We rent out handling and light assembly cells, and need a four-axis SCARA robot arm for them. The arms change sites often, are set up by many hands and get knocked.

1. Volume: 800 a year.
2. Carry 20 kg, gripper included, at 1100 mm reach, through a 450 mm vertical stroke. Load inertia about the tool axis is up to 0.4 kg m².
3. Press down with 250 N.
4. Swing at least ±130° at shoulder and elbow. Turn the tool at least 1.5 turns each way.
5. Top speeds of at least 400°/s at the shoulder, 450°/s at the elbow, 2500 mm/s in the lift and 1500°/s at the tool.
6. Return to a taught point within 0.05 mm.
7. Weigh no more than 75 kg. Stand within 320 × 420 mm, sockets included but not their plugs.
8. Fit our pedestals: four M14 bolts on a 234 mm square, and two 6 mm dowels 87 mm ahead of its centre and 122 mm to either side.
9. Take our tools, which clamp on a 25 mm h7 round end and are up to 35 mm tall there. A 15 mm hose must pass down to the tool.
10. Run from our controllers: 200 V, 2 kVA, amplifiers included.
11. Bring two 6 mm air lines and 24 V signals to the outer arm, with no cable or hose outside to snag.
12. Hold the load when power fails, and let an operator lower it from a button on the arm.
13. Remember its position for a year in store.
14. Survive an overrun at teaching speed (250 mm/s at the tool) undamaged. What takes a harder hit must be replaceable without a new arm.
15. Dry indoor use, IP20.

The maker builds robots and servo motors. It can run only simple two-part tools, and assembles by hand with one hoist.

## Design

**What the load asks of each axis**

1. Shoulder and elbow turn about vertical axes, so their motors carry no weight, but their bearings do. The payload alone tilts the shoulder with 20 × 9.81 × 1.1 = 216 N m. With the arms I estimate 460 N m at rest.
2. The lift holds payload and shaft: (20 + 1.3) × 9.81 = 209 N.
3. A gear with one arcminute of play would let the tool wander 1100 × 0.00029 = 0.32 mm. The target is 0.05 mm, so both arm joints need gears almost free of play.

**Lift only the shaft**

4. A lifting column would raise both arms, some 30 kg even without a lift drive, with the payload: about 490 N just to hold. Lifting a shaft at the arm's end needs 209 N, so I put the stroke there.
5. Separate screw and guide columns would crowd the nose. One 25 mm shaft with crossed screw and spline grooves does both jobs. Its nuts turn and the shaft does not spin for the lift. It is 745 mm long with an 18 mm bore for the hose.
6. The lead is 50 mm. At 2500 mm/s the nut turns at 3000 rpm; a 25 mm lead would need 6000.

**Equal arms, with the elbow motor on the elbow**

7. Both links are 550 mm. A belt from a base-mounted elbow motor would occupy the shoulder axis, which I want for cables. The motor therefore rides on the second arm. About 4 kg at 0.55 m adds 1.2 kg m², against 24.2 for the payload at full reach.
8. Shoulder and elbow have strain wave reducers of 51:1, sizes 40 and 32, with crossed roller bearings rated for 849 and 580 N m of tilt.

**Torque and speed, axis by axis**

| Axis | Motor | Rated / peak at the joint | Top speed, motor rpm |
|---|---|---|---|
| Shoulder | 1000 W | 130 / 390 N m | 440°/s, 3740 |
| Elbow | 750 W | 95 / 250 N m | 500°/s, 4250 |
| Lift | 600 W, brake | 320 / 900 N | 2800 mm/s, 5040 |
| Roll | 600 W, brake | 20 / 42 N m | 1700°/s, 3500 |

9. At full reach the shoulder's peak gives the payload alone 390 / 24.2 = 16 rad/s². The arms roughly halve that, so a loaded, stretched arm cannot reach top speed and stop again within its swing.
10. The lift belt runs from 28 to 42 teeth. The load asks 209 × 0.05 / 2π / 1.5 = 1.1 N m at the motor, and the brake holds 3.5.
11. Roll uses a 7:1 gearhead and a 34:60 belt, 12.35:1 in all. At peak the gearhead gives 42 × 34 / 60 = 24 N m of its 37. A 0.4 kg m² load can gain 42 / 0.4 = 105 rad/s².

**A second arm that resists twist**

12. At the bottom of the stroke the tool hangs about 0.57 m below the frame's middle. Moving 20 kg sideways at 10 m/s² twists the frame with 200 × 0.57 = 114 N m. An open tray is weak in twist, so a 6 mm cast roof closes it, open over the post, the drives and the nuts, and at two 14 mm holes for clamping the frame on the mill. The roll belt runs underneath.

**Cables down the joint axes**

13. An outside hose arch would snag. Eight lines climb a post behind the shoulder, drop down its axis, cross the first arm, drop down the elbow axis and climb a second post. Each drop is two quarter circles of about 42 mm radius. A swing only twists the bundle: 140° over 370 mm at the shoulder and over 515 mm at the elbow.
14. Three rubber-lined saddles grip it. The elbow post and the duct under it must pass the first arm, so that arm is narrow and its belly ends in a point.

**Stops that spare the castings**

15. The controller stops each arm joint at 140°, rubber touches at 145.3° and steel at 147.5°, with castings still 3 mm apart. A steel block on the reducer's flange runs in a groove of the first arm and meets a steel striker.
16. At five times peak torque the shoulder block pushes with 5 × 390 / 0.0785 = 25 kN. That puts about 115 MPa on the cast land, which yields at 165.
17. The lift has a 12 mm rubber buffer 3 mm beyond each end. Its clamped collars are backed by retaining rings.

**Making 800 a year**

- Base, first arm, frame, shoulder post and both ducts: A356 aluminium, sand cast and milled. Cores give the hollow arms in one piece. The order calls for T6 treatment, on which the stop sums rest.
- Cover and two lids: 3 mm ABS, moulded in two-plate tools, so every wall drafts one way.
- Motors: extruded housings, turned shields and ground shafts. Stators are shrunk in with 0.09 mm of interference.
- Brackets and plates: laser-cut sheet, bent where needed.
- Pulleys: toothed aluminium bar, sawn and turned.
- Elbow post, motor adapters, nut housing, gap rings and collars: turned.
- Stop blocks and strikers: C45 steel, milled from bar.
- Liners, gaskets and buffers: cut from sheet on steel-rule dies.
- Bought: reducers, gearhead, shaft with nuts, belts, bearings, motor kits, brakes, encoders and connectors.

**Assembly and service**

1. Bolt the shoulder reducer to the base from above and its motor from below.
2. Fit strikers and harness rests to the first arm, and bolt it to the output.
3. Build the second arm on the bench: elbow drive, post, spline nut, roll drive, screw nut and shaft, lift drive, panel.
4. Lower it onto the elbow and bolt it from below.
5. Fit the shoulder post and both ducts, lay the harness into the open liners, and close the saddles.
6. Fit the underside cover, lids, connector plate, battery door, bottom plate and top cover.

The elbow and shoulder motors come out with the arms in place: each shaft's end screw is reached through a grease plug's hole, once the duct's lid is off and the harness is eased aside. The shoulder motor needs the base off its pedestal. Changing a shoulder stop means drawing the harness out of the post, removing the shoulder duct and lifting off the arm.

**Check against the brief**

1. Volume: processes chosen for 800 a year.
2. Payload, reach and stroke: met at 20 kg, 1100 mm and 450 mm, with limits on combined moves. At full reach and load the lift gets 15 m/s² up to 120°/s of shoulder swing, but only 10 at 300°/s, or the shoulder bearing's tilt rating is passed. By estimate that leaves it at 847 of 849 N m, so before release these limits must be worked out again from weighed arms and tested, and the buyer's controllers shown to keep to them. Inertia: met, see 11 above.
3. Push: met; the lift is rated at 320 N.
4. Swing: met, ±140°. Tool: met, two turns each way, with no hard stop.
5. Speeds: met at the elbow (500°/s) and tool (1700°/s), one axis at a time. Within its swing the elbow's peak can bring 250 × 4.89 / 7.85² = 19.8 kg m² to 450°/s; the load takes 20 × 0.55² + 0.4 = 6.5 of that, which leaves 13 for the arm, and I estimate that it needs about 5. At full reach and load the lift gets to √(15 × 0.45) = 2.6 m/s within its stroke, only 4% over the target. The 15 m/s² rests on the estimated tilt, so this isn't shown until the arms are weighed. The shoulder misses its target there: with about 45 kg m², its 280° of swing allow √(390 / 45 × 4.89) = 6.5 rad/s, or 373°/s. Folded in or without a load it reaches 440°/s. Will the buyer accept that? Reaching 400°/s at full reach and load would take 45 × 6.98² / 4.89 = 448 N m at peak, from a larger motor. The buyer's amplifiers stay, so it must give 15% more torque per ampere. Whether it then still reaches 400°/s on 200 V, and whether the reducer bears that peak, must be checked. The screw nut is ordered for 3360 rpm.
6. Return within 0.05 mm: to be tested. I estimate the first vibration at about 8 Hz, so settling time needs testing too.
7. Mass: met, 64 kg. Floor: met, 280 × 375 mm over the sockets.
8. Pedestal: met, with 16 mm holes on a 234 mm square, and 6 mm reamed holes 87 mm ahead and 122 mm to either side. The last 127 mm of stroke lie below the foot, so the pedestal must leave room.
9. Tool: met, with 41 mm free below the collar and an 18 mm bore. Shallow spline grooves run to the tip.
10. Supply: to be tested. The motors' ratings add up to 2950 W, so they cannot all work at full rating for long.
11. Lines: met, all inside as far as the top panel. The harness's twisting life is to be tested.
12. Power failure: holding is met, by brakes on lift and roll. Lowering is missed while the supply is off, because the release button works through the controller's 24 V. With the supply on, only the shorted winding slows the load. The button must switch the lift brake from a battery-backed 24 V supply that works with the controller off, and only while it is pressed. How fast 20 kg then sinks must be worked out and tested, and the release pulsed if that could hurt a hand.
13. Memory: 0.2 mA for 8760 h is 1.75 Ah; AA alkaline cells hold about 2.5. To be tested.
14. Overrun: at 250 mm/s the stretched arm carries about 0.5 × 45 × 0.23² = 1.2 J. Folded onto the elbow's rubber, with the tool 0.33 m from the shoulder, it turns faster and carries about 0.5 × 9 × 0.76² = 2.6 J. A buffer should take about 3, so this is to be tested. It can hold only if the drive is cut by then: over the buffer's 2.2° its peak torque would add 390 × 0.038 = 15 J. The lift brings 0.5 × 21.3 × 0.25² = 0.7 J, besides its turning parts and up to 900 N of drive; what its buffers take must be worked out and tested. Blocks and strikers are replaceable, but a full-speed crash carries over 1 kJ. Only the controller's safety limits and shorted windings guard against that. The buyer's controllers must be shown to have such limits, and to stop the arm from any speed and cut its drive before the rubber is touched. The 140° limit lies 5.3° short of it, which at 0.76 rad/s leaves 0.12 s; a limit at 145° would leave 0.007 s.
15. IP20: to be tested.

The gearhead's dimensions must be confirmed with its supplier before the frame is released.

The model that follows still has the brake release through the controller and the 1000 W shoulder motor, and assumes the controllers' safety and load limits. All three must be settled before it is released, the shoulder's speed by the buyer's answer.

design.py (build123d, millimetres) builds the pieces and their assembly, and ends with product, the parts list, where each made piece names the folder of its shop programs. Its other words: bodies: what moves as one, the first standing still; joins: how the copies of a body hold; joints: a tree, each at 0 in the pose drawn; stops: copies that meet at the end of a range; couples: gears, screws, belts and cables; cables: drawn only; order: each copy with the way it comes from, and how far; show: about six seconds of the product at work; stands: false if it is held, hung or bolted down; mounted: what a wall, door or bench holds; yearly: how many are made in a year; spec: the ratings, loads, sizes and flows of such a product; drives: what moves each axis; tools: tool points with their payload; unit: two parts of one bought reducer or screw; tolerances: datums, sizes and fits that matter, by piece. Part 1 of 5:

FILE: design.py
"""Four-axis SCARA robot, 20 kg payload, 1100 mm reach, 450 mm stroke.

The links are drawn about their own joint axis, with heights taken from the floor.
"""

import math
from collections import defaultdict, namedtuple
from functools import cache

from build123d import *


# ---------------------------------------------------------------- kinds of feature

# at: the mouths; way: into the metal; kind: plain or ream (through), tap (blind) or thread (tapped through);
# seat: diameter and depth of a counterbore; pitch: of a fine thread
Holes = namedtuple("Holes", "at way d depth kind seat pitch", defaults=("plain", None, None))
UP, DOWN, AHEAD, BACK = (0, 0, 1), (0, 0, -1), (1, 0, 0), (-1, 0, 0)
PITCH = {3: 0.5, 4: 0.7, 5: 0.8, 6: 1.0, 8: 1.25, 10: 1.5}
CLEAR = {3: 3.4, 4: 4.5, 5: 5.5, 6: 6.6, 8: 9.0, 10: 11.0}
RUN_OUT = 4  # pitches drilled below a blind thread
LEAD_IN = 0.5
PILOT_PLAY, CASTING_PLAY = 0.03, 0.12  # comes off each spigot; off an adapter's body, which centres no gear
CLINCH_HOLE = {3: 4.2, 4: 5.4}
COUNTERSINK = {3: 6.72, 5: 11.2, 6: 13.44}  # ISO 10642
CAP_HEAD = {3: (5.5, 3, 2.5), 4: (7, 4, 3), 5: (8.5, 5, 4), 6: (10, 6, 5)}
# Retaining rings, DIN 471 and DIN 472, by the diameter that they fit
Circlip = namedtuple("Circlip", "d groove_d t width")
CIRCLIPS = {clip.d: clip for clip in (Circlip(17, 16.2, 1, 2.3), Circlip(20, 19, 1.2, 2.6), Circlip(25, 23.9, 2, 3.4), Circlip(35, 37, 1.5, 3.4),
                                      Circlip(47, 49.5, 1.75, 4.4))}
CIRCLIP_PLAY = 0.1
ZERO_SLOT, ZERO_DEPTH = 6, 4  # mastering slots, which a gauge's key lines up with the joint at 0
STOCK = 2.5  # on cast faces that are machined
DRAFT, POCKET_DRAFT, BLEND = 1.2, 2, 4  # the blend lies where a hub or a boss grows out of a casting


def polar(r, angle, x=0, y=0):
    return x + r * math.cos(math.radians(angle)), y + r * math.sin(math.radians(angle))


def circle_of(count, pcd, z, first=0, x=0):
    return [(*polar(pcd / 2, first + 360 * k / count, x), z) for k in range(count)]


def both_sides(points, z):
    return [(x, side * y, z) for x, y in points for side in (1, -1)]


def level(points, z):
    return [(p[0], p[1], z) for p in points]


def drawn_in(height, angle=DRAFT):
    return height * math.tan(math.radians(angle))


# ---------------------------------------------------------------- axes

ARM_1, ARM_2 = 550, 550
SWING, SWING_BUFFER, SWING_SOLID = 140, 145.3, 147.5  # J1 and J2: the controller's limit, the rubber, and the steel; castings stay 3 apart
STROKE, OVERTRAVEL, ROLL_RANGE, LEAD = 450, 3, 720, 50
REDUCTION, GEARHEAD_RATIO = 50, 7

# ---------------------------------------------------------------- servo motors
# A motor's flange face is z = 0, its shaft points to +z and its connectors to +x.

Frame = namedtuple("Frame", "side corner_d pcd bolt pilot nose flange across tie_pcd stator_d rotor_d overhang back front_bearing rear_bearing "
                            "bearing_z")
Motor = namedtuple("Motor", "frame stack brake shoulder_z tip_z")
LARGE = Frame(side=90, corner_d=118, pcd=100, bolt=6, pilot=70, nose=12, flange=14, across=88, tie_pcd=85, stator_d=76, rotor_d=42, overhang=19,
              back=12, front_bearing=(20, 47, 14), rear_bearing=(12, 32, 10), bearing_z=2)
SMALL = Frame(side=80, corner_d=104, pcd=90, bolt=5, pilot=50, nose=3, flange=11, across=80, tie_pcd=76, stator_d=66, rotor_d=40, overhang=14,
              back=10, front_bearing=(17, 35, 10), rear_bearing=(12, 28, 8), bearing_z=0)
J1_MOTOR, J2_MOTOR, WRIST_MOTOR = Motor(LARGE, 80, False, 47, 66), Motor(LARGE, 60, False, 38, 57), Motor(SMALL, 36, True, 6.5, 25)
TIP_D, END_SCREW = 14, 5
SEAL, SEAL_STOP_D, NECK_D, SEAL_RAMP = (20, 35, 7), 31, 17.5, 20  # DIN 3760: the large motors' lip seal, and the shaft's lead-in for it
NOSE_O_RING, REGISTER_D, REGISTER = 66, 40, 2  # the register centres brake and encoder
SPIGOT, SPRING_ROOM, AIR_GAP, BOND = 3, 2, 0.6, 0.06
# A stator is shrunk in: the housing is heated to 180 C, and the stator dropped in down to a shoulder. A pin in its slot clocks the leads.
# At 70 K of warming, 0.03 of the fit is left.
STATOR_SHRINK, STATOR_STEP, TURNS_UNDER, STATOR_PIN, PIN_PRESS, PIN_SUNK = 0.09, 1.5, 3.5, (3, 8), 0.02, 5
# Wave springs, by the bearing that they preload: radial wall, free height, and newtons at the height of their room
WaveSpring = namedtuple("WaveSpring", "wall free force")
PRELOADS, WAVES, WAVE_T = {LARGE.rear_bearing: WaveSpring(3.4, 3.8, 89), SMALL.rear_bearing: WaveSpring(3.4, 2.8, 76)}, 3, 0.4
TIE_GRIP, TIE_SEAT_D, OCTAGON_R = 6, 7.5, 5
INNER_RING = {(20, 47, 14): 28.6, (12, 32, 10): 18.4, (17, 35, 10): 22.8, (12, 28, 8): 17.1}
BEARING_PRESS, BEARING_PLAY = 0.01, 0.02  # k5 on the shaft; H7 in the shields: the front bearing locates, the rear one slides on its spring
KEY, KEY_LENGTH, KEY_SUNK, KEYWAY_OVER = 5, 14, 3, 2.3  # DIN 6885 A 5 x 5
TAIL_D, TAIL_PCD, BRAKE_LENGTH, ENCODER_LENGTH = 58, 50, 28, 22
BRAKE_SHAFT_D, BRAKE_FLAT_X, BRAKE_HUB_END = 11, 4.2, 18
ENCODER_SHAFT_D, ENCODER_FLAT_X, ENCODER_FLAT, ENCODER_SHAFT_END = 8, 3.5, 7, 10
ENCODER_GRIP, BRAKE_GRIP, ENCODER_PLUG_R, ENCODER_TURN_ON_BRAKE = 5, 20, 40, 30
BRAKE_PLUG_R, BRAKE_PLUG_Z, BRAKE_PLUG = 37, 6, 8
SOCKET_FROM_END, SOCKET_THREAD, SOCKET_LENGTH, PLUG_END = 10, (12, 1), 11, 28

# ---------------------------------------------------------------- strain wave reducers, hat type, size 40 and size 32
# The mounting face is z = 0 and the output points to +z. The flexspline stands still, and the circular spline is the output.

# Four of the flange's screws hold a stop block, whose lug runs in a groove of the first arm. A steel striker straddles the land between the
# groove's ends, and carries the buffers. at: the block's place; r, width: the groove; gap, floor: the arm's face and the groove's floor,
# over the flange
Stop = namedtuple("Stop", "at r width gap floor")
Gear = namedtuple("Gear", "motor flange_d flange pilot roller_d roller output_d length wave_d bolt pcd output_pcd o_ring output_o_ring stop")
GEAR_1 = Gear(J1_MOTOR, flange_d=170, flange=30, pilot=140, roller_d=133, roller=13, output_d=135, length=51, wave_d=101, bolt=6, pcd=158,
              output_pcd=122, o_ring=143, output_o_ring=108, stop=Stop(at=180, r=78.5, width=15, gap=11, floor=30))
GEAR_2 = Gear(J2_MOTOR, flange_d=142, flange=25, pilot=114, roller_d=111, roller=11, output_d=110, length=42, wave_d=81, bolt=5, pcd=132,
              output_pcd=100, o_ring=118, output_o_ring=86, stop=Stop(at=0, r=65, width=14, gap=8, floor=28))
FLANGE_SCREWS, OUTPUT_SCREWS, BRIM, WAVE_WIDTH, WAVE_SUNK = 12, 16, 3, 17, 3
CORD, GROOVE_WIDTH, GROOVE_DEPTH = 2, 2.7, 1.5
MOTOR_GAP, ADAPTER_T, DECK_BORE = 22, 8, 120
HUB_D, HUB_LENGTH, HUB_WASHER = 32, 20, (21, 5.5, 3)
ADAPTER_TAPS = Holes(circle_of(4, LARGE.pcd, -MOTOR_GAP, 45), UP, LARGE.bolt, 13, "tap")
STOP_SCREW_ANGLES = [k * 180 / FLANGE_SCREWS for k in (-3, -1, 1, 3)]
STOP_PLAY, STOP_GRIP, STOP_FOOT_ANGLE, STOP_LUG_ANGLE, LAND_ANGLE = 1, 4, 54, 10, 17.5  # angles are halves; the land's to the groove ends' centres
STRIKER_ANGLE, STRIKER_BRIDGE, STRIKER_PLAY, STOP_BUFFER = 180 - SWING_SOLID - STOP_LUG_ANGLE, 4, 0.05, (12, 11, 10)

# ---------------------------------------------------------------- base

FOOT, FOOT_R, WEB_LOW, WEB_TOP, PAD_TOP, PAD = 280, 14, 13, 22, 30, 45
SOLE_X, SOLE_Y, FOOT_EDGE, FOOT_BLEND, NECK_BLEND = 62, 48, 3, 7, 20
CONE_FOOT_R, CONE_TOP_R, BASE_TOP, BASE_WALL = 127, 87, 264, 9
NECK_HALF, NECK_END, FLARE_R, FLARE_HALF = 88, -116, 60, 116
BOX_FRONT, BOX_REAR, BOX_HALF, BOX_CORNER = -176, -220, 121, 10
SKIRT_FRONT, SKIRT_HALF, SKIRT_TOP = -190, 125, 90
BOX_ROOF, BOX_FLOOR, BOX_REAR_WALL = 254, 22, 12
RIM_FACE, RIM_BORE, RIM_D, RIM_TOP = 12, 218, 248, 26  # seat of the bottom plate
DECK_LOW = 242  # under the seat of the J1 drive
PLUG_Z, PLUG_SEAT, PLUG_FACE = 230, 21, 90
FLOOR_PITCH, BOTTOM_T = 234, 2  # four M14 floor bolts
FLOOR_HOLES = Holes(both_sides([(FLOOR_PITCH / 2,) * 2, (-FLOOR_PITCH / 2, FLOOR_PITCH / 2)], 0), UP, 16, PAD_TOP)
FLOOR_DOWELS = Holes(both_sides([(87, 122)], 0), UP, 6, WEB_TOP, "ream")
BOTTOM_TAPS = Holes(circle_of(6, 233, RIM_FACE), UP, 4, 8, "tap")
PLUG_TAPS = [Holes([(0, side * PLUG_FACE, PLUG_Z)], (0, -side, 0), 10, 18, "tap") for side in (1, -1)]
DECK_TAPS = Holes(circle_of(FLANGE_SCREWS, GEAR_1.pcd, BASE_TOP, 180 / FLANGE_SCREWS), DOWN, GEAR_1.bolt, 15, "tap")
BASE_ZERO = (-89, -103)
GEAR_1_Z = BASE_TOP + ADAPTER_T
J1_OUTPUT_Z = GEAR_1_Z + GEAR_1.length

# The rear face leans with the casting's draft. On it, x runs toward the robot's right, y up and z out.
REAR_FACE = Plane((BOX_REAR, 0, WEB_LOW), x_dir=(0, -1, 0), z_dir=(-math.cos(math.radians(DRAFT)), 0, math.sin(math.radians(DRAFT))))
REAR_WINDOW, REAR_WINDOW_R = (-88, 88, 22, 226), 14
REAR_PLATE, REAR_PLATE_T = (-112, 112, 2, 249), 4
GASKET_OFFSET, GASKET, GASKET_GROOVE = 7, (4, 2), (6, 1.6)  # round the window; width and thickness, width and depth
REAR_SCREWS = [(side * 106, y, 0) for y in (10, 80, 165, 240) for side in (1, -1)]
REAR_TAPS = Holes([tuple(REAR_FACE.from_local_coords(p)) for p in REAR_SCREWS], tuple(-REAR_FACE.z_dir), 4, 8, "tap")
# What the connector plate carries
Socket = namedtuple("Socket", "at shell pitch flange poles key")  # the two differ in shell, poles and key, so neither takes the other's plug
POWER_SOCKET, SIGNAL_SOCKET = Socket((45, 55), 36, 36, 46, ((12, 22), (5, 10)), 90), Socket((-45, 55), 28, 29, 38, ((9, 15), (3, 6)), 210)
MAIN_SOCKET_DEPTH = 16
REAR_AIR_AT, REAR_USER_AT, EARTH_AT = [(18, 105), (-18, 105)], (-55, 105), (62, 105)
SMALL_THREAD, USER_THREAD, FITTING_THREAD_LENGTH, FITTING_DEPTH, FITTING_PLAY, PANEL_NUT_T = (12, 1), (16, 1), 9, 16, 0.4, 3
EARTH_THREAD, EARTH_STUD_LENGTH, LUG_D, LUG_T, LUG_REACH, LUG_BARREL = 6, 12, 11, 0.8, 10, (4.4, 10)
BATTERY_AT, BATTERY_WINDOW, BATTERY_DOOR, DOOR_T, DOOR_PITCH = (42, 182), (70, 66), (94, 90), 2, (80, 76)
DOOR_STANDOFF, DOOR_GASKET_T = (7.1, 4, 6), 3  # the door stands 2 off the plate, which squeezes the foam by a third
HOLDER, HOLDER_FLOOR, CELL, CELL_BAY, CELL_PITCH, CELLS = (64, 58, 19), 8, (14.3, 50.3), 14.6, 15.2, 4
HOLDER_SCREWS, INSERT, INSERT_ROOM = [(0, 16), (0, -16)], (4, 3, 4), 1.5  # the door bears on two brass inserts: outside, thread and length
BACKUP_BOARD_AT = (-48, 182)

# ---------------------------------------------------------------- circuit boards

BOARD, BOARD_T, BOARD_CORNER, BOARD_HOLE = (64, 48), 1.6, 2, 3.2
BOARD_STANDOFF, STANDOFF_D, HEADER_HEIGHT = 10, 4.2, 10
BOARD_HOLES = [(sx * 27, sy * 19) for sx in (1, -1) for sy in (1, -1)]
BACKUP_HEADERS = {"inlet": (0, -18), "J1 encoder": (18, 6), "trunk": (0, 18), "battery": (-24, 5)}
ENCODER_HEADERS = {"trunk": (4, -18), "J2 encoder": (-21, -9), "lift encoder": (20, 4), "roll encoder": (-19, 5), "button": (0, 18)}

# ---------------------------------------------------------------- harness

CABLE_D, ENCODER_CABLE_D, AIR_D, EARTH_D, LEAD_D, BUNDLE_BEND = 6.5, 5, 6, 3, 1.5, 22
SADDLE_HALF, SADDLE_WIDTH, SADDLE_T, SADDLE_HOLE_Y = 29, 12, 1.5, 24
# Two rubber liners line a saddle all round. The harness nests 11.6 high in their window, so it is squeezed by 1.1 when the feet are down.
SADDLE_WINDOW, LINER_WALL, LINER_T = (26, 10.5), 4, 8
SADDLE_SPAN, SADDLE_HEIGHT = (size + 2 * LINER_WALL for size in SADDLE_WINDOW)
MAT, MAT_X = (20, 32, 2), 77  # where the harness lies on the first arm, beside the shoulder
# At the elbow it lies on the edge of a pad, which stands in a notch of the hub's mouth, as far above the floor as the mat is thick.
HARNESS_PAD, NOTCH_WIDTH, NOTCH_R = (32, 16, 8), 39, 3
CLIP_WIDTH, CLIP_T, CLIP_REACH = 12, 1.5, 10
# Both earth wires of the underside cover lie in a service loop along the beam's flank, so that the cover comes down for its nut
SERVICE_LOOP_X, SERVICE_LOOP_Y = 170, -62

# ---------------------------------------------------------------- shoulder post and duct

POST_X, POST_BORE, POST_TOP, POST_FOOT_TOP = -188, 30, 376, 270
POST_NOSE_X, POST_HEEL, POST_R = -173, (-197, 16), 11
POST_FOOT = [(-115, 72, 9), (-172, 100, 14), (-212, 100, 9)]  # a plate that covers the box
POST_FOOT_SCREWS, POST_FOOT_SEAT = [(-196, 45), (-160, 45), (-172, 88)], (13, 1.5)
POST_TOP_SCREWS = [(-199, 18), (-199, -18), (-167.5, 0)]
CAP_R, CAP_REAR, CAP_NECK, CAP_TAIL, CAP_BLEND, CAP_CORNER = 90.5, -209, (-70, 42), 30, 45, 12
CAP_LOW, CAP_SEAM, CAP_LID_HEIGHT, CAP_LID_INSET = 398, 432, 30, 20
CAP_LID_SCREWS = [polar(80.5, 28), polar(80.5, 93), (-88, 35), (-148, 25)]
CAP_FLOOR, CAP_BRIDGE_X, CAP_BRIDGE_TOP, CAP_SCREW_SEAT = 404, -114, 430, 391
DUCT_WALL, DUCT_MOUTH, DUCT_BOSS_D, BRIDGE_WIDTH = 5, 104, 10, 9
LID_WALL, LID_SKIRT, LID_WELL, LID_SCREW, LID_WASHER = 3, 4, 8.4, 12, (7.6, 1)
RING_D, RING_T, RING_BORE, RING_SPIGOT, RING_PLAY = 146, 2, 98, 6, 0.4
RING_SCREWS = [polar(60, angle) for angle in (0, 120, -120)]
POST_WAY = Holes([(POST_X, 0, BASE_TOP)], DOWN, POST_BORE, BASE_TOP - BOX_ROOF + 4)
POST_FOOT_TAPS = Holes(both_sides(POST_FOOT_SCREWS, BASE_TOP), DOWN, 6, BASE_TOP - BOX_ROOF, "thread")
BASE_EARTH_TAP = Holes([(-180, -30, BOX_ROOF)], UP, EARTH_THREAD, BASE_TOP - BOX_ROOF, "thread")  # under the post's foot
POST_FOOT_HOLES = Holes(POST_FOOT_TAPS.at, UP, CLEAR[6], POST_FOOT_TOP - BASE_TOP)
POST_FOOT_SEATS = Holes(both_sides(POST_FOOT_SCREWS, POST_FOOT_TOP), DOWN, *POST_FOOT_SEAT)
POST_TOP_TAPS = Holes(level(POST_TOP_SCREWS, POST_TOP), DOWN, 4, 12, "tap")
CAP_WAY = Holes([(POST_X, 0, POST_TOP)], UP, POST_BORE, CAP_FLOOR + 3 - POST_TOP)
CAP_POST_HOLES = Holes(level(POST_TOP_SCREWS, CAP_FLOOR + 3), DOWN, CLEAR[4], CAP_FLOOR + 3 - POST_TOP, seat=(7.5, CAP_FLOOR + 3 - CAP_SCREW_SEAT))
CAP_RING_TAPS = Holes(level(RING_SCREWS, CAP_LOW), UP, 3, CAP_FLOOR - CAP_LOW, "thread")
CAP_LID_TAPS = Holes(both_sides(CAP_LID_SCREWS, CAP_SEAM), DOWN, 4, 10, "tap")
CAP_SADDLE_TAPS = Holes(both_sides([(CAP_BRIDGE_X, SADDLE_HOLE_Y)], CAP_BRIDGE_TOP), DOWN, 4, 10, "tap")

# ---------------------------------------------------------------- first arm

HUB_1_R, HUB_1_LOW, HUB_1_TOP = 91, 266, 395
HUB_2_R, HUB_2_LOW, HUB_2_TOP = 76.5, 313, 383
ARM_PARTING, ARM_WALL, ARM_EDGE = 336, 6, 8
FLANK_END, FLANK_BLEND = (500, 45), 45  # the flank runs to this point, and blends into the elbow hub
BEAM_TOP = [(0, 392), (220, 382), (440, 378)]
BELLY, CHIN, CHIN_BLEND = 277, 323, 12
PROW_X, PROW_R, PROW_ANGLE = 426, 16, 49  # the belly's point clears the elbow duct at full swing
STUD_AT, STUD_D, STUD_LOW = (407, 26), 13, 272
POCKET_1_D, POCKET_1_TOP, FLOOR_1, MOUTH_1_D = 172, GEAR_1_Z + GEAR_1.flange + GEAR_1.stop.gap, 346, 138
GEAR_2_Z, FLOOR_2, MOUTH_2_D, HUB_WALL = HUB_2_TOP + GEAR_2.stop.gap + GEAR_2.flange, 353, 114, 3
J2_OUTPUT_Z = GEAR_2_Z - GEAR_2.length
GEAR_1_AT, GEAR_2_AT = Pos(0, 0, GEAR_1_Z), Pos(ARM_1, 0, GEAR_2_Z) * Rot(180, 0, 0)
HUB_1_ZERO, HUB_2_ZERO = (-83, -95), (-72, -82)
NOTCH_X = ARM_1 - MOUTH_2_D / 2 - HARNESS_PAD[2]  # the back of the harness pad's notch
HATCH = ((165, 0, 46), (362, 0, 33))  # the underside cover's two end circles
HATCH_T, HATCH_LAP, BELLY_WALL = 3, 14, 10
ARM_BRIDGE_X, ARM_BRIDGE_LOW, ARM_BRIDGE = 185, 312, (6, 15)  # a rib across the beam, over the hatch, takes a harness saddle
HATCH_SCREWS = [(140, 30), (225, 35), (305, 30), (380, 19)]
HATCH_TAPS = Holes(both_sides(HATCH_SCREWS, BELLY + HATCH_T), UP, 4, BELLY_WALL - HATCH_T, "thread")
ARM_SADDLE_TAPS = Holes(both_sides([(ARM_BRIDGE_X, SADDLE_HOLE_Y)], ARM_BRIDGE_LOW), UP, 4, 8, "tap")
HATCH_EARTH_HOLE = Holes([(160, -21, HATCH_T)], DOWN, EARTH_THREAD, HATCH_T)
OUTPUT_1_HOLES = Holes(circle_of(OUTPUT_SCREWS, GEAR_1.output_pcd, FLOOR_1), DOWN, CLEAR[GEAR_1.bolt], FLOOR_1 - J1_OUTPUT_Z, seat=(11, 9))
OUTPUT_2_HOLES = Holes(circle_of(OUTPUT_SCREWS, GEAR_2.output_pcd, FLOOR_2, 0, ARM_1), UP, CLEAR[GEAR_2.bolt], J2_OUTPUT_Z - FLOOR_2, seat=(9.5, 6))
# A motor shaft's end screw and washer come out through the grease plug's hole, so that the motor is changed with the arms in place.
GREASE_THREAD, GREASE_PLUG_LENGTH, GREASE_PLUG_HEAD, GREASE_SEAT = (24, 1.5), 14, (29, 4, 12), (32, 2)
GREASE_1_TAP = Holes([(0, 0, FLOOR_1)], DOWN, GREASE_THREAD[0], OUTPUT_1_HOLES.depth, "thread", GREASE_SEAT, GREASE_THREAD[1])
GREASE_2_TAP = Holes([(ARM_1, 0, FLOOR_2)], UP, GREASE_THREAD[0], OUTPUT_2_HOLES.depth, "thread", GREASE_SEAT, GREASE_THREAD[1])
ARM_1_EARTH_TAP = Holes([(6, -42, FLOOR_1)], DOWN, EARTH_THREAD, 11, "tap")
ARM_1_CLIP_TAP = Holes([(42, -30, FLOOR_1)], DOWN, 4, 8, "tap")

# ---------------------------------------------------------------- elbow duct and post

ELBOW_R, ELBOW_NOSE_R, ELBOW_POST_X = 75, 30, 158
ELBOW_TOP, ELBOW_SEAM, ELBOW_LID_HEIGHT, ELBOW_LID_INSET = 310, 261, 24, 23
ELBOW_LID_SCREWS = [polar(65, 95), (65, 48.5), (134, 28)]
ELBOW_ROOF, ELBOW_BRIDGE_X, ELBOW_BRIDGE_LOW = 304, 100, 264
TUBE_D, TUBE_LOW = 58, 317
TUBE_BORE, TUBE_SPIGOT, TUBE_SEAT_Z, TUBE_BOSS_TOP, TUBE_SCREW_R = 30, 36, 407, 420, 22.5
TUBE_SCREWS = [polar(TUBE_SCREW_R, angle) for angle in (180, 105, -105)]
TUBE_TAPS = [Holes(level(TUBE_SCREWS, z), way, 4, 11, "tap") for z, way in ((TUBE_LOW, UP), (TUBE_SEAT_Z, DOWN))]
TUBE_SCREWS_ON_ARM = [(ELBOW_POST_X + x, y) for x, y in TUBE_SCREWS]
ELBOW_POST_HOLES = Holes(level(TUBE_SCREWS_ON_ARM, ELBOW_ROOF - 3), UP, CLEAR[4], TUBE_LOW - ELBOW_ROOF + 3, seat=(7.5, 5))
ELBOW_RING_TAPS = Holes(level(RING_SCREWS, ELBOW_TOP), DOWN, 3, ELBOW_TOP - ELBOW_ROOF, "thread")
ELBOW_LID_TAPS = Holes(both_sides(ELBOW_LID_SCREWS, ELBOW_SEAM), UP, 4, 10, "tap")
ELBOW_SADDLE_TAPS = Holes(both_sides([(ELBOW_BRIDGE_X, SADDLE_HOLE_Y)], ELBOW_BRIDGE_LOW), UP, 4, 10, "tap")

# ---------------------------------------------------------------- shaft, nuts and belts

SHAFT_D, SHAFT_BORE, SHAFT_LENGTH, SHAFT_TIP, SHAFT_PLAIN = 25, 18, 745, 323, 57  # tool end: 25 h7
BALL_TRACK, SPLINE_TRACK, SPLINE_TRACKS = (2.4, 13.6), (1.6, 12.9), 4  # a groove's radius, and its centre's distance from the axis
TOOL_FLAT = (1, 10, 20)  # depth, and from and to above the tip
COLLAR_D, COLLAR_T, COLLAR_SLIT, COLLAR_SCREW_X, COLLAR_GRIP, COLLAR_NOTCH = 43, 12, 1.5, 16.5, 6, 8
COLLAR_RECESS_D, BUFFER, BUFFER_SUNK = 38, (44, 26, 12), 4  # a heavy retaining ring lies in each collar's recess and backs it
COLLAR_RING = CIRCLIPS[SHAFT_D]
COLLAR_BACK = COLLAR_T - COLLAR_RING.t
# Nuts: heights from the flange's seat
Nut = namedtuple("Nut", "seat_z low top head_d pulley_pcd")
SPLINE_NUT, SCREW_NUT = Nut(418, -27, 37, 52, 42), Nut(528, -24, 34, 48, 38)
NUT_D, NUT_FLANGE_D, NUT_FLANGE, NUT_RING_LOW, NUT_PCD, NUT_INNER_D, NUT_SCREWS = 58, 74, 8, -20, 66, 44, 6
# HTD 5M belts and pulleys
BELT_PITCH, BELT_BACK, BELT_TOOTH_D, BELT_TOOTH_SUNK, PITCH_LINE = 5, 1.7, 3.05, 0.5, 0.57
GAP_DEPTH, GAP_ROOT_R, GAP_FLANK, GAP_TIP_R = 2.2, 1.6, 6, 0.5  # the HTD 5M groove, ISO 13050
Belt = namedtuple("Belt", "length width margin low small large")
LIFT_BELT, ROLL_BELT = Belt(390, 15, 1.5, 561.5, 28, 42), Belt(825, 25, 1, 424, 34, 60)
GUIDE_D, ROLL_GUIDE_D, GUIDE_T, END_PLATE_T = 50, 60, 1.5, 3
LIFT_PULLEY_LOW, LIFT_PULLEY_TOP, ROLL_PULLEY_LOW, ROLL_PULLEY_TOP, PULLEY_CENTRE, PULLEY_GRIP = 559, 579, 422.5, 463, 27, 6


def pitch_radius(teeth):
    return teeth * BELT_PITCH / math.tau


def centres(belt):
    """The distance between the pulleys at which a belt is taut."""
    b = belt.length - (belt.small + belt.large) * BELT_PITCH / 2
    return (b + math.sqrt(b * b - 8 * (pitch_radius(belt.large) - pitch_radius(belt.small)) ** 2)) / 4


LIFT_X, ROLL_X = ARM_2 - centres(LIFT_BELT), ARM_2 - centres(ROLL_BELT)
LOW_COLLAR_Z = SPLINE_NUT.seat_z + SPLINE_NUT.low - OVERTRAVEL - BUFFER[2] - COLLAR_T
TOP_COLLAR_Z = LIFT_PULLEY_TOP - BUFFER_SUNK + BUFFER[2] + STROKE + OVERTRAVEL
# The roll gearhead has the sizes of the 64 mm planetary units with an ISO 9409-1 output flange, 73 long with the motor's adapter.
# Its mounting face is z = 0: the output flange lies GEARHEAD_NOSE before it, and the motor GEARHEAD_LENGTH behind it
GEARHEAD_NOSE, GEARHEAD_LENGTH, GEARHEAD_D, GEARHEAD_TURN = 19.5, 53.5, 70, 135
GEARHEAD_PILOT, GEARHEAD_FLANGE_D, GEARHEAD_FLANGE = 64, 86, 4
OUTPUT_FLANGE_D, OUTPUT_PROUD, OUTPUT_CENTRE_D, ROLL_PULLEY_BORE = 40, 3, 20, 12
GEARHEAD_HOLES = Holes(circle_of(8, 79, -GEARHEAD_FLANGE, 22.5), UP, CLEAR[4], GEARHEAD_FLANGE)
GEARHEAD_OUTPUT_TAPS = Holes(circle_of(8, 31.5, GEARHEAD_NOSE), DOWN, 5, 7, "thread")
# The plates that the lift motor and the gearhead slide on
Plate = namedtuple("Plate", "front rear slot_x pilot")
MOTOR_PLATE, GEARHEAD_PLATE = Plate(41, -40, 24, SMALL.pilot), Plate(48, -47, 31, GEARHEAD_PILOT)
PLATE_T, PLATE_HALF, PLATE_TAB, TAB_DROP, TENSION_DROP, SLOT_TRAVEL, MOUNT_Y = 5, 65, 18, 28, 19, 6, 56
LIFT_PLATE_Z, ROLL_PLATE_Z = 552, ROLL_BELT.low + ROLL_BELT.width + ROLL_BELT.margin + GUIDE_T + GEARHEAD_NOSE - PLATE_T
CHEEK, CHEEK_SCREW_X, CHEEK_GRIP = (60, 16), 12, 20  # two aluminium cheeks carry the lift motor, and lead its heat into the frame
PLATE_CLIP_TAP = Holes([(15, MOUNT_Y + 1, PLATE_T)], DOWN, 4, PLATE_T, "thread")
PLATE_TAPS = {MOTOR_PLATE: [Holes(circle_of(4, SMALL.pcd, PLATE_T, 45), DOWN, SMALL.bolt, PLATE_T, "thread")],
              GEARHEAD_PLATE: [Holes(level(GEARHEAD_HOLES.at, PLATE_T), DOWN, 4, PLATE_T, "thread"), PLATE_CLIP_TAP]}

# ---------------------------------------------------------------- second arm frame

REAR_R, SIDE_R, NOSE_R, NOSE_X = 93, 7500, 52, 644
FRAME_LOW, SEAM, FRAME_EDGE, JAW_X, JAW_R = 408, 470, 13, 592, 75  # the underside curves up at the nose
FRAME_HUB_R, FRAME_HUB_LOW, KEEL_R = 76, 385, 75
EAVE_Z, EAVE_SLOPE, KEEL_SPREAD = 455, 0.7, 0.044  # the chamfer under the rim fades out as the keel widens
BOSS_D, BOSS_LOW = 80, 374
TOOL_PAD_X, TOOL_PAD_Y, TOOL_PAD, TOOL_PAD_LOW, TOOL_PAD_PITCH = 356, 60, (60, 15), 405, 42
NOSE_STUD = (614, 24)
LIP_TOP, LIP_INSET, FRAME_WALL, FRAME_FLOOR = 474, 3.6, 7, 414
FRAME_DECK_LOW, FRAME_DECK_TOP, SKIRT_BORE = GEAR_2_Z + ADAPTER_T, 441, 143
SKIRT_ZERO, BOSS_ZERO = (-68, -80), (-21, -45)
NUT_SEAT_D, NUT_BORE_LOW, BOSS_BORE = 78, 396, 50
MOUNT_WIDTH, RIB_T, RIB_TOP, RIB_X = 13, 6, 430, (70, 325)
HOUSING_SEAT_D, HOUSING_SEAT_LOW, HOUSING_D, HOUSING_FLANGE, TOWER_D, TOWER_BORE = 106, 420, 128, 9, 80, 68
HOUSING_SCREW_R, HOUSING_BOSS_R, HOUSING_BOSS_ANGLES = 59, 56, (40, -40, 100, -100)  # the seat is bored through the bosses' noses
HOUSING_POST = (-66.5, -48, -16, 16, 5)  # the fifth land stands inside the roll belt, where the lift belt pulls
HOUSING_SCREWS = [polar(HOUSING_SCREW_R, angle) for angle in (*HOUSING_BOSS_ANGLES, 180)]
LEG_X, LEG_BOSS_D, LEG_BOSS_LOW, LEG_RIB_T = (95, 325), 14, 453, 7  # each leg's bosses lie in the roof, on ribs no thicker than the wall
ROLL_MOUNT_X, LIFT_MOUNT_X = ([x - half, x + half] for x, half in ((ROLL_X, GEARHEAD_PLATE.slot_x), (LIFT_X, CHEEK_SCREW_X)))
# A cast roof closes the tray into a box against twist; the roll belt runs under it. It is open over the post and both drives
ROOF_LOW, ROOF_TOP, ROOF_END, POST_BAY_D, BAY_CORNER, MOUNT_CUTTER = 462, 468, 540, 80, 10, 20
ROLL_BAY, LIFT_BAY = (168, 314, 68), (378, 48)  # from, to and half width; from and half width
ROOF_CLIP_TAP = Holes([(368, 34, ROOF_TOP)], DOWN, 4, ROOF_TOP - ROOF_LOW, "thread")
GEAR_2_TAPS = Holes(circle_of(FLANGE_SCREWS, GEAR_2.pcd, FRAME_DECK_LOW, 180 / FLANGE_SCREWS), UP, GEAR_2.bolt,
                    FRAME_DECK_TOP - FRAME_DECK_LOW, "thread")
MOUNT_TAPS = [Holes(both_sides([(x, MOUNT_Y) for x in places], z), DOWN, 5, 12, "tap")
              for places, z in ((ROLL_MOUNT_X, ROLL_PLATE_Z), (LIFT_MOUNT_X, SEAM))]
LEG_TAPS = Holes(both_sides([(x, MOUNT_Y) for x in LEG_X], SEAM), DOWN, 4, 10, "tap")
HOUSING_TAPS = Holes([(ARM_2 + x, y, SEAM) for x, y in HOUSING_SCREWS], DOWN, 5, 13, "tap")
SPLINE_NUT_TAPS = Holes(circle_of(NUT_SCREWS, NUT_PCD, SPLINE_NUT.seat_z, 0, ARM_2), DOWN, 4, 10, "tap")
FRAME_POST_HOLES = Holes(level(TUBE_SCREWS_ON_ARM, TUBE_BOSS_TOP), DOWN, CLEAR[4], TUBE_BOSS_TOP - TUBE_SEAT_Z, seat=(7.5, 2))
FRAME_EARTH_ANGLE = -142
FRAME_EARTH_TAP = Holes([(*polar(TUBE_SCREW_R, FRAME_EARTH_ANGLE, ELBOW_POST_X), TUBE_BOSS_TOP)], DOWN, EARTH_THREAD, TUBE_BOSS_TOP - TUBE_SEAT_Z,
                        "thread")
TOOL_PAD_TAPS = Holes(both_sides([(TOOL_PAD_X + side * TOOL_PAD_PITCH / 2, TOOL_PAD_Y) for side in (1, -1)], TOOL_PAD_LOW), UP, 4,
                      FRAME_FLOOR - TOOL_PAD_LOW, "thread")
HOLD_DOWNS, HOLD_DOWN_D = TOOL_PAD_TAPS.at[:2], 14  # the roof is open over two holes that hold the frame on the mill
HOUSING_HOLES = Holes(level(HOUSING_SCREWS, SEAM + HOUSING_FLANGE), DOWN, CLEAR[5], HOUSING_FLANGE)
SCREW_NUT_TAPS = Holes(circle_of(NUT_SCREWS, NUT_PCD, SCREW_NUT.seat_z), DOWN, 4, 10, "tap")

# ---------------------------------------------------------------- cover and top panel

COVER_WALL, COVER_TOP, COVER_EDGE = 3, 673, 17
LEAN_DRAFT, LEAN_R, REAR_LEAN = 0.02, 1300, 0.55  # the sides curve in with height, the rear more so
CROWN_R = 79.5
LEDGE_Z, LEDGE_FALL, LEDGE_SLOPE = 613, 3.9, 0.85
RIDGE_REAR = [(-110, 637), (-35, 664), (45, COVER_TOP)]
RIDGE_FRONT, BROW_END = [(352, COVER_TOP), (480, 634), (595, 587)], (652, 548)
WELL_D, WELL_FLOOR, WELL_DRAFT, WELL_HOLE = 88, 585, 10, 48
PANEL_X, BEZEL, BEZEL_OPENING, BEZEL_T, BEZEL_SUNK = 202, (326, 82), (274, 56), 3, 1.5
BEZEL_SCREWS = both_sides([(PANEL_X - 144, 15), (PANEL_X, 34.5), (PANEL_X + 144, 15)], 0)
PANEL, PANEL_T = (306, 78), 3
PANEL_TOP = COVER_TOP - BEZEL_SUNK - COVER_WALL
BUTTON_X, USER_X, AIR_AT = 140, 172, (196, 13)
LEG_T, LEG_FOOT_HALF, LEG_HEAD_HALF, LEG_WEB_X, LEG_TOE, LEG_HEAD_Y = 2, 64, 28, 13, 8, 18
LEG_CLIP = (44, 50)  # across the web and over the foot
GROMMET = (1, 2.5)  # wall and lip
LEG_WINDOW, ENCODER_BOARD_Z = ((10, 38), (104, 26)), 610  # height over the foot and half width


# ================================================================ outlines and features


def rounded(points):
    """A face on XY through corners (x, y) or (x, y, radius)."""
    runs = []
    for before, here, after in zip(points[-1:] + points[:-1], points, points[1:] + points[:1]):
        p = Vector(*here[:2])
        if len(here) < 3:
            runs.append([p])
            continue
        a, b = (Vector(*before[:2]) - p).normalized(), (Vector(*after[:2]) - p).normalized()
        half = math.acos(a.dot(b)) / 2
        leg = here[2] / math.tan(half)
        runs.append([p + a * leg, p + (a + b).normalized() * (here[2] / math.sin(half) - here[2]), p + b * leg])
    edges = []
    for run, following in zip(runs, runs[1:] + runs[:1]):
        if len(run) == 3:
            edges.append(Edge.make_three_point_arc(*run))
        edges.append(Edge.make_line(run[-1], following[0]))
    return Face(Wire(edges))


def mirrored(half):
    """The corners of a shape that is symmetric about X, from those of its +y half."""
    return half + [(p[0], -p[1], *p[2:]) for p in half[::-1] if p[1]]


def oblong(x0, x1, y0, y1, radius):
    return rounded([(x0, y0, radius), (x1, y0, radius), (x1, y1, radius), (x0, y1, radius)])


def hull(*discs):
    """The face round discs (x, y, r), listed counter-clockwise."""
    following = discs[1:] + discs[:1]
    ways = [math.degrees(math.atan2(y1 - y0, x1 - x0) - math.acos((r0 - r1) / math.hypot(x1 - x0, y1 - y0)))
            for (x0, y0, r0), (x1, y1, r1) in zip(discs, following)]
    edges = []
    for k, ((x, y, r), (x1, y1, r1)) in enumerate(zip(discs, following)):
        a, b = ways[k - 1], ways[k]
        edges.append(Edge.make_three_point_arc(*(polar(r, t, x, y) for t in (a, a + (b - a) % 360 / 2, b))))
        edges.append(Edge.make_line(polar(r, b, x, y), polar(r1, b, x1, y1)))
    return Face(Wire(edges))


def stadium(length, width, x=0):
    return hull((x - (length - width) / 2, 0, width / 2), (x + (length - width) / 2, 0, width / 2))


def arc_slot(r, angle, half):
    """A slot along a circle, whose round ends lie so many degrees to both sides of +x."""
    sides = [Edge.make_three_point_arc(*(polar(r + k * half, t) for t in (-angle, 0, angle))) for k in (1, -1)]
    ends = [Edge.make_three_point_arc(*(polar(half, k * (angle + t), *polar(r, k * angle)) for t in (0, 90, 180))) for k in (1, -1)]
    return Face(Wire([sides[0], ends[0], sides[1], ends[1]]))


def disc(d, x=0, y=0):
    return Face(Wire.make_circle(d / 2, Plane((x, y, 0))))


def prism(face, z0, z1, draft=0):
    """The face raised from z0 to z1; with draft it narrows toward z1."""
    solid = Solid.extrude(Pos(0, 0, z0) * face, (0, 0, z1 - z0))
    if not draft:
        return solid
    sides = [side for side in solid.faces() if abs(side.normal_at().Z) < 0.5]
    return solid.draft(sides, Plane((0, 0, z0), z_dir=(0, 0, z1 - z0)), draft)


def rod(d, z0, z1, x=0, y=0, draft=0):
    if not draft:
        return Solid.make_cylinder(d / 2, abs(z1 - z0), Plane((x, y, min(z0, z1))))
    return Pos(x, y) * turned([(0, z0), (d / 2, z0), (d / 2 - drawn_in(abs(z1 - z0), draft), z1), (0, z1)])


def turned(profile):
    """A body of revolution about Z through corners (r, z) or (r, z, radius)."""
    return Solid.revolve(Plane.XZ * rounded(profile), 360, Axis.Z)


def chamfered(profile):
    """The corners of a lathe profile, with each (r, z, c) broken by a chamfer of c."""
    corners = []
    for before, here, after in zip(profile[-1:] + profile[:-1], profile, profile[1:] + profile[:1]):
        if len(here) < 3:
            corners.append(here)
            continue
        for other in (before, after):
            share = here[2] / math.dist(here[:2], other[:2])
            corners.append((here[0] + (other[0] - here[0]) * share, here[1] + (other[1] - here[1]) * share))
    return corners


def ring(outside, bore, z0, z1):
    return turned([(bore / 2, z0), (outside / 2, z0), (outside / 2, z1), (bore / 2, z1)])


def seat(d, mouth, floor, x=0):
    """A bore that takes a spigot, with its lead-in."""
    inside = mouth + math.copysign(LEAD_IN, floor - mouth)
    return Pos(x, 0) * turned([(0, mouth), (d / 2 + LEAD_IN, mouth), (d / 2, inside), (d / 2, floor), (0, floor)])


def zero_slot(ends, face, way, x=0):
    """A mastering slot along -x, cut up or down into a face."""
    return prism(hull(*((x + end, 0, ZERO_SLOT / 2) for end in ends)), face, face + way[2] * ZERO_DEPTH)


def circlip_groove(clip, z):
    return ring(clip.groove_d, 2 * clip.d - clip.groove_d, z, z + clip.t + CIRCLIP_PLAY)


def skinned(sections, ruled=False):
    """A solid through faces of like outline."""
    return Solid.make_loft([face.outer_wire() for face in sections], ruled)


def drill(*patterns):
    """Cuts patterns of Holes from the part being built."""
    for holes in patterns:
        r, profile = holes.d / 2, [(0, 0)]
        if holes.seat:
            profile += [(holes.seat[0] / 2, 0), (holes.seat[0] / 2, holes.seat[1]), (r, holes.seat[1])]
        else:
            profile += [(r, 0)]
        if holes.kind == "tap":
            core, floor = r - PITCH[holes.d] / 2, holes.depth + RUN_OUT * PITCH[holes.d]
            profile += [(r, holes.depth), (core, holes.depth), (core, floor), (0, floor + drawn_in(core, 20))]
        else:
            profile += [(r, holes.depth), (0, holes.depth)]
        with Locations(*(Plane(mouth, z_dir=holes.way) for mouth in holes.at)):
            add(turned(profile), mode=Mode.SUBTRACT)


def cut(*solids):
    add(list(solids), mode=Mode.SUBTRACT)


def edges_at(shape, z):
    return shape.edges().filter_by(lambda e: all(abs((e @ t).Z - z) < 1e-4 for t in (0, 0.4, 1)))


def rim_of(faces):
    """The edges round a group of faces."""
    edges = [edge for face in faces for edge in face.edges()]
    return [edge for edge in edges if sum(edge.is_same(other) for other in edges) == 1]


def blended(body, boss, radius=BLEND):
    """Two solids as one, with a fillet where they meet."""
    whole = body + boss
    return whole.fillet(radius, new_edges(body, boss, combined=whole))


def boss_root(boss, z, way, outline):
    """A boss with the fillet at its root on the level z, from which it points up or down; the outline cuts the fillet short."""
    floor = prism(disc(4 * FOOT), z, z - way[2])
    return blended(floor, boss) & prism(outline, z - way[2], z + way[2] * BLEND, DRAFT)


# ================================================================ base


def cone_radius(z):
    return CONE_FOOT_R + (CONE_TOP_R - CONE_FOOT_R) * (z - WEB_TOP) / (BASE_TOP - WEB_TOP)


def neck_outline(inset, rear):
    """The neck behind the cone, flaring out to the connector box."""
    turn = math.acos(1 - (FLARE_HALF - NECK_HALF) / FLARE_R) * 0.8
    start = NECK_END - FLARE_R * math.tan(turn / 2)
    end = start - (FLARE_HALF - NECK_HALF) / math.tan(turn)
    slide = inset * math.tan(turn / 2)
    return rounded(mirrored([(0, NECK_HALF - inset), (start - slide, NECK_HALF - inset, FLARE_R + inset),
                             (end - slide, FLARE_HALF - inset, 19 - inset), (rear, FLARE_HALF - inset)]))


def behind_base(z0, z1, outline):
    """An outline on the rear face, raised from z0 to z1 behind it."""
    return REAR_FACE * prism(outline, z0, z1)


def gasket_line(offset):
    """An outline beside the middle of the gasket that runs round the rear window."""
    (x0, x1, y0, y1), out = REAR_WINDOW, GASKET_OFFSET + offset
    return oblong(x0 - out, x1 + out, y0 - out, y1 + out, REAR_WINDOW_R + out)


def gasket_band(width):
    return Face(gasket_line(width / 2).outer_wire(), [gasket_line(-width / 2).outer_wire()])


def round_topped(outline, top):
    """The foot's web or one of its pads."""
    block = prism(outline, WEB_LOW, top, DRAFT)
    return block.fillet(FOOT_EDGE, edges_at(block, top))


@cache
def base_body():
    top, half = BASE_TOP + STOCK, FOOT / 2
    with BuildPart() as body:
        add(turned([(0, WEB_LOW), (cone_radius(WEB_LOW), WEB_LOW), (cone_radius(top), top), (0, top)]))
        add(prism(neck_outline(0, BOX_REAR + BOX_CORNER), WEB_LOW, top, DRAFT))
        fillet([e for e in body.edges(Select.NEW) if e.length > BASE_TOP / 2 and 0 < abs(e.center().Y) < CONE_FOOT_R], NECK_BLEND)
        add(prism(plain_outline((FOOT - 3 * FOOT_EDGE,) * 2, FOOT_R), WEB_LOW, WEB_TOP))
        fillet([e for e in edges_at(body, WEB_TOP) if abs(e.center().Y) < CONE_FOOT_R + 1 and -half + 6 < e.center().X < CONE_FOOT_R + 1], FOOT_BLEND)
        add(round_topped(plain_outline((FOOT, FOOT), FOOT_R), WEB_TOP))
        for sx in (1, -1):
            for sy in (1, -1):
                pad, sole = ([(sx * x, sy * y, r)
                              for x, y, r in ((half, half, FOOT_R), (half - a, half, 4), (half - a, half - b, FOOT_R), (half, half - b, 4))]
                             for a, b in ((PAD, PAD), (SOLE_X, SOLE_Y)))
                add([round_topped(rounded(pad), PAD_TOP), prism(rounded(sole), WEB_LOW, -STOCK, POCKET_DRAFT)])
        add(prism(oblong(BOX_REAR - STOCK, BOX_FRONT, -BOX_HALF, BOX_HALF, BOX_CORNER), WEB_LOW, top, DRAFT))
        add(prism(oblong(BOX_REAR - STOCK, SKIRT_FRONT, -SKIRT_HALF, SKIRT_HALF, 5), WEB_LOW, SKIRT_TOP, DRAFT))
        add(rod(RIM_D, WEB_LOW, RIM_FACE - STOCK, draft=5))
    return body.part

@cache
def base_room():
    """The core: the inside of cone, neck and box, with its openings below, above and behind."""
    inner = lambda z: cone_radius(z) - BASE_WALL
    with BuildPart() as room:
        add(prism(neck_outline(BASE_WALL - 1, BOX_REAR + BOX_REAR_WALL), BOX_FLOOR, BOX_ROOF, DRAFT))
        fillet(edges_at(room, BOX_FLOOR) + edges_at(room, BOX_ROOF), 4)
        cut(turned([(0, DECK_LOW), (CONE_TOP_R + 3, DECK_LOW, 6), (CONE_TOP_R + 2, BASE_TOP), (0, BASE_TOP)]))
        add(turned([(0, 0), (RIM_BORE / 2, 0), (RIM_BORE / 2, RIM_TOP), (inner(RIM_TOP), RIM_TOP, 4), (inner(DECK_LOW), DECK_LOW, 6),
                    (DECK_BORE / 2 - STOCK, DECK_LOW), (DECK_BORE / 2 - STOCK, BASE_TOP + STOCK), (0, BASE_TOP + STOCK)]))
        add(behind_base(-BOX_REAR_WALL - 5, STOCK + 1, oblong(*REAR_WINDOW, REAR_WINDOW_R)))
    return room.part


@cache
def make_base():
    with BuildPart() as base:
        add(base_body())
        cut(base_room())
        add(rod(4 * FOOT, 0, BASE_TOP), mode=Mode.INTERSECT)
        cut(behind_base(0, 2 * STOCK, disc(4 * FOOT)), behind_base(-GASKET_GROOVE[1], 0, gasket_band(GASKET_GROOVE[0])))
        cut(rod(RIM_D + 2, 0, RIM_FACE))
        cut(seat(DECK_BORE, BASE_TOP, DECK_LOW - 0.5), zero_slot(BASE_ZERO, BASE_TOP, DOWN))
        cut(*(Plane(taps.at[0], z_dir=taps.way) * rod(PLUG_SEAT, -10, 0) for taps in PLUG_TAPS))
        drill(FLOOR_HOLES, FLOOR_DOWELS, BOTTOM_TAPS, REAR_TAPS, *PLUG_TAPS, DECK_TAPS, POST_FOOT_TAPS, POST_WAY, BASE_EARTH_TAP)
    return base.part


# ================================================================ ducts, posts and lids


def post_outline(inset=0):
    x, y = POST_HEEL
    return hull((POST_NOSE_X, 0, POST_R - inset), (x, y, POST_R - inset), (x, -y, POST_R - inset))


@cache
def shoulder_post_body():
    foot = rounded(mirrored(POST_FOOT))
    with BuildPart() as body:
        add(prism(foot, BASE_TOP - STOCK, POST_FOOT_TOP, POCKET_DRAFT))
        add(prism(post_outline(-drawn_in(POST_TOP - POST_FOOT_TOP)), POST_FOOT_TOP, POST_TOP + STOCK, DRAFT))
        fillet([e for e in edges_at(body, POST_FOOT_TOP) if all(math.dist(tuple(e @ t)[:2], (POST_X, 0)) < 1.5 * POST_BORE for t in (0, 1))], 1.5)
    return body.part


@cache
def make_shoulder_post():
    with BuildPart() as post:
        add(shoulder_post_body())
        add(rod(2 * FOOT, BASE_TOP, POST_TOP, POST_X), mode=Mode.INTERSECT)
        cut(rod(POST_BORE, BASE_TOP, POST_TOP, POST_X))
        drill(POST_FOOT_HOLES, POST_FOOT_SEATS, POST_TOP_TAPS)
    return post.part


def cap_outline(inset=0):
    """The keyhole of the shoulder duct and its lid."""
    r, (x, y), blend = CAP_R - inset, CAP_NECK, CAP_BLEND + inset
    slope = math.atan2(y - CAP_TAIL, x - CAP_REAR)
    along, out = Vector(math.cos(slope), math.sin(slope)), Vector(-math.sin(slope), math.cos(slope))
    off = Vector(x, y).dot(out) + CAP_BLEND
    centre = out * off - along * math.sqrt((CAP_R + CAP_BLEND) ** 2 - off ** 2)
    leave, join = centre.normalized() * r, centre - out * blend
    corner = max(CAP_CORNER - inset, 4)
    tail = Vector(CAP_REAR + inset + corner, 0)
    tail += Vector(0, (join.dot(out) - corner - tail.dot(out)) / out.Y)
    half = [Edge.make_three_point_arc(leave, centre + ((leave + join) / 2 - centre).normalized() * blend, join),
            Edge.make_line(join, tail + out * corner),
            Edge.make_three_point_arc(tail + out * corner, tail + Vector(-1, 1).normalized() * corner, tail - Vector(corner, 0))]
    other = [edge.mirror(Plane.XZ) for edge in half]
    return Face(Wire([Edge.make_three_point_arc(other[0] @ 0, (r, 0), leave), *half, Edge.make_line(half[2] @ 1, other[2] @ 1), *other[::-1]]))


def elbow_outline(inset=0):
    return hull((0, 0, ELBOW_R - inset), (ELBOW_POST_X, 0, ELBOW_NOSE_R - inset))


def outward(outline, x, y):
    """The way from a point to the nearest place on an outline."""
    return (outline.outer_wire().closest_points(Vertex(x, y, 0))[0] - Vector(x, y)).normalized()


def wall_boss(outline, x, y, d, reach):
    """The section of a boss that is joined to the wall beside it."""
    way = outward(outline, x, y) * reach
    return hull((x, y, d / 2), (x + way.X, y + way.Y, d / 2))


def duct_room(outline, rim, floor, screws, bridge):
    """The core of a duct: its hollow, round the bosses of the lid's screws and the bridge under the harness, and its mouth."""
    (x, top), way = bridge, math.copysign(1, floor - rim)
    with BuildPart() as room:
        add(prism(outline(DUCT_WALL - 0.5), rim, floor, POCKET_DRAFT))
        fillet(edges_at(room, floor), 3)
        grown = DUCT_BOSS_D + 2 * drawn_in(abs(floor - rim), POCKET_DRAFT)
        cut(*(prism(wall_boss(outline(), bx, by, grown, 8), floor + way, rim - way, POCKET_DRAFT) for bx, by, _ in both_sides(screws, 0)))
        half, foot = BRIDGE_WIDTH / 2, BRIDGE_WIDTH / 2 + drawn_in(abs(floor - top), POCKET_DRAFT)
        section = rounded([(x - half, top), (x + half, top), (x + foot, floor, 2.5), (x + foot + 4, floor), (x + foot + 4, floor + way),
                           (x - foot - 4, floor + way), (x - foot - 4, floor), (x - foot, floor, 2.5)])
        extrude(Plane.XZ * section, ELBOW_R, both=True, mode=Mode.SUBTRACT)
        add(rod(DUCT_MOUTH - 2 * STOCK, floor - way, floor + 12 * way, draft=3))
    return room.part


@cache
def shoulder_duct_body():
    stub = prism(post_outline(-drawn_in(CAP_LOW - POST_TOP) / 2), CAP_LOW + 1, POST_TOP - STOCK, DRAFT)
    with BuildPart() as body:
        add(prism(cap_outline(), CAP_SEAM + STOCK, CAP_LOW + 0.5, DRAFT))
        add(rod(RING_D + 2, CAP_LOW + 1, CAP_LOW - STOCK, draft=10))
        add([stub, boss_root(stub, CAP_LOW + 0.5, DOWN, cap_outline(drawn_in(CAP_SEAM + STOCK - CAP_LOW - 1.5)))])
    return body.part


@cache
def shoulder_duct_room():
    return duct_room(cap_outline, CAP_SEAM + STOCK, CAP_FLOOR, CAP_LID_SCREWS, (CAP_BRIDGE_X, CAP_BRIDGE_TOP + STOCK))


@cache
def make_shoulder_duct():
    with BuildPart() as duct:
        add(shoulder_duct_body())
        cut(shoulder_duct_room())
        add(rod(2 * FOOT, POST_TOP, CAP_SEAM), mode=Mode.INTERSECT)
        cut(rod(RING_D + 4, POST_TOP, CAP_LOW), seat(DUCT_MOUTH, CAP_LOW, CAP_FLOOR + 1))
        cut(prism(bridge_seat(CAP_BRIDGE_X), CAP_BRIDGE_TOP, CAP_SEAM))
        drill(CAP_WAY, CAP_POST_HOLES, CAP_RING_TAPS, CAP_LID_TAPS, CAP_SADDLE_TAPS)
    return duct.part


def bridge_seat(x):
    """The milled seat of a harness saddle."""
    return oblong(x - 6.5, x + 6.5, -SADDLE_HALF - 0.5, SADDLE_HALF + 0.5, 3)


@cache
def elbow_duct_body():
    boss = rod(TUBE_D + 0.2, ELBOW_TOP - 1.5, TUBE_LOW + STOCK, ELBOW_POST_X, draft=POCKET_DRAFT)
    with BuildPart() as body:
        add(prism(elbow_outline(-0.5), ELBOW_SEAM - STOCK, ELBOW_TOP - 1, DRAFT))
        add(rod(RING_D + 2, ELBOW_TOP - 1, ELBOW_TOP + STOCK, draft=10))
        add([boss, boss_root(boss, ELBOW_TOP - 1, UP, elbow_outline(drawn_in(ELBOW_TOP - 2 - ELBOW_SEAM + STOCK) - 0.5))])
    return body.part


@cache
def elbow_duct_room():
    return duct_room(elbow_outline, ELBOW_SEAM - STOCK, ELBOW_ROOF, ELBOW_LID_SCREWS, (ELBOW_BRIDGE_X, ELBOW_BRIDGE_LOW - STOCK))


@cache
def make_elbow_duct():
    with BuildPart() as duct:
        add(elbow_duct_body())
        cut(elbow_duct_room())
        add(rod(2 * FOOT, ELBOW_SEAM, TUBE_LOW), mode=Mode.INTERSECT)
        cut(rod(RING_D + 4, ELBOW_TOP, TUBE_LOW), seat(DUCT_MOUTH, ELBOW_TOP, ELBOW_ROOF - 1))
        cut(prism(bridge_seat(ELBOW_BRIDGE_X), ELBOW_SEAM, ELBOW_BRIDGE_LOW))
        cut(seat(TUBE_SPIGOT, TUBE_LOW, TUBE_LOW - SPIGOT - LEAD_IN, ELBOW_POST_X), rod(TUBE_BORE, ELBOW_ROOF - 1, TUBE_LOW, ELBOW_POST_X))
        drill(ELBOW_POST_HOLES, ELBOW_RING_TAPS, ELBOW_LID_TAPS, ELBOW_SADDLE_TAPS)
    return duct.part


def lid_form(outline, height, inset, wall=0):
    """The outside of a lid, or with wall its hollow; the rim lies on z = 0."""
    slope = inset / (height - LID_SKIRT)
    knee, across = LID_SKIRT - wall * 0.3, wall * math.hypot(1, slope)
    with BuildPart() as form:
        add(skinned([Pos(0, 0, z) * outline(i)
                     for z, i in ((0, wall - drawn_in(knee, 1)), (knee, wall), (height - wall, inset + across - wall * slope))], ruled=True))
        fillet(edges_at(form, height - wall), 3.5 - wall * 0.7)
    return form.part


def lid_wells(outline, height, screws):
    """The recesses for the screw heads, drawn out toward the rim to keep the wall even, and the holes below them."""
    d = LID_WELL + 2 * drawn_in(height - LID_WALL)
    return [prism(wall_boss(outline(), x, y, d, 2), height, LID_WALL, DRAFT) + rod(CLEAR[4], -1, LID_WALL, x, y) for x, y, _ in both_sides(screws, 0)]


def lid_room(outline, height, inset, screws):
    with BuildPart() as room:
        add(lid_form(outline, height, inset, LID_WALL))
        d = LID_WELL + 4 + 2 * drawn_in(height)
        cut(*(prism(wall_boss(outline(), x, y, d, 8), height + 1, -1, DRAFT) for x, y, _ in both_sides(screws, 0)))
    return room.part


def lid(outline, height, inset, screws):
    with BuildPart() as part:
        add(lid_form(outline, height, inset))
        cut(lid_room(outline, height, inset, screws))
        cut(*lid_wells(outline, height, screws))
    return part.part


SHOULDER_LID = (cap_outline, CAP_LID_HEIGHT, CAP_LID_INSET, CAP_LID_SCREWS)
ELBOW_LID = (elbow_outline, ELBOW_LID_HEIGHT, ELBOW_LID_INSET, ELBOW_LID_SCREWS)


@cache
def make_shoulder_lid():
    return lid(*SHOULDER_LID)


@cache
def make_elbow_lid():
    return lid(*ELBOW_LID)
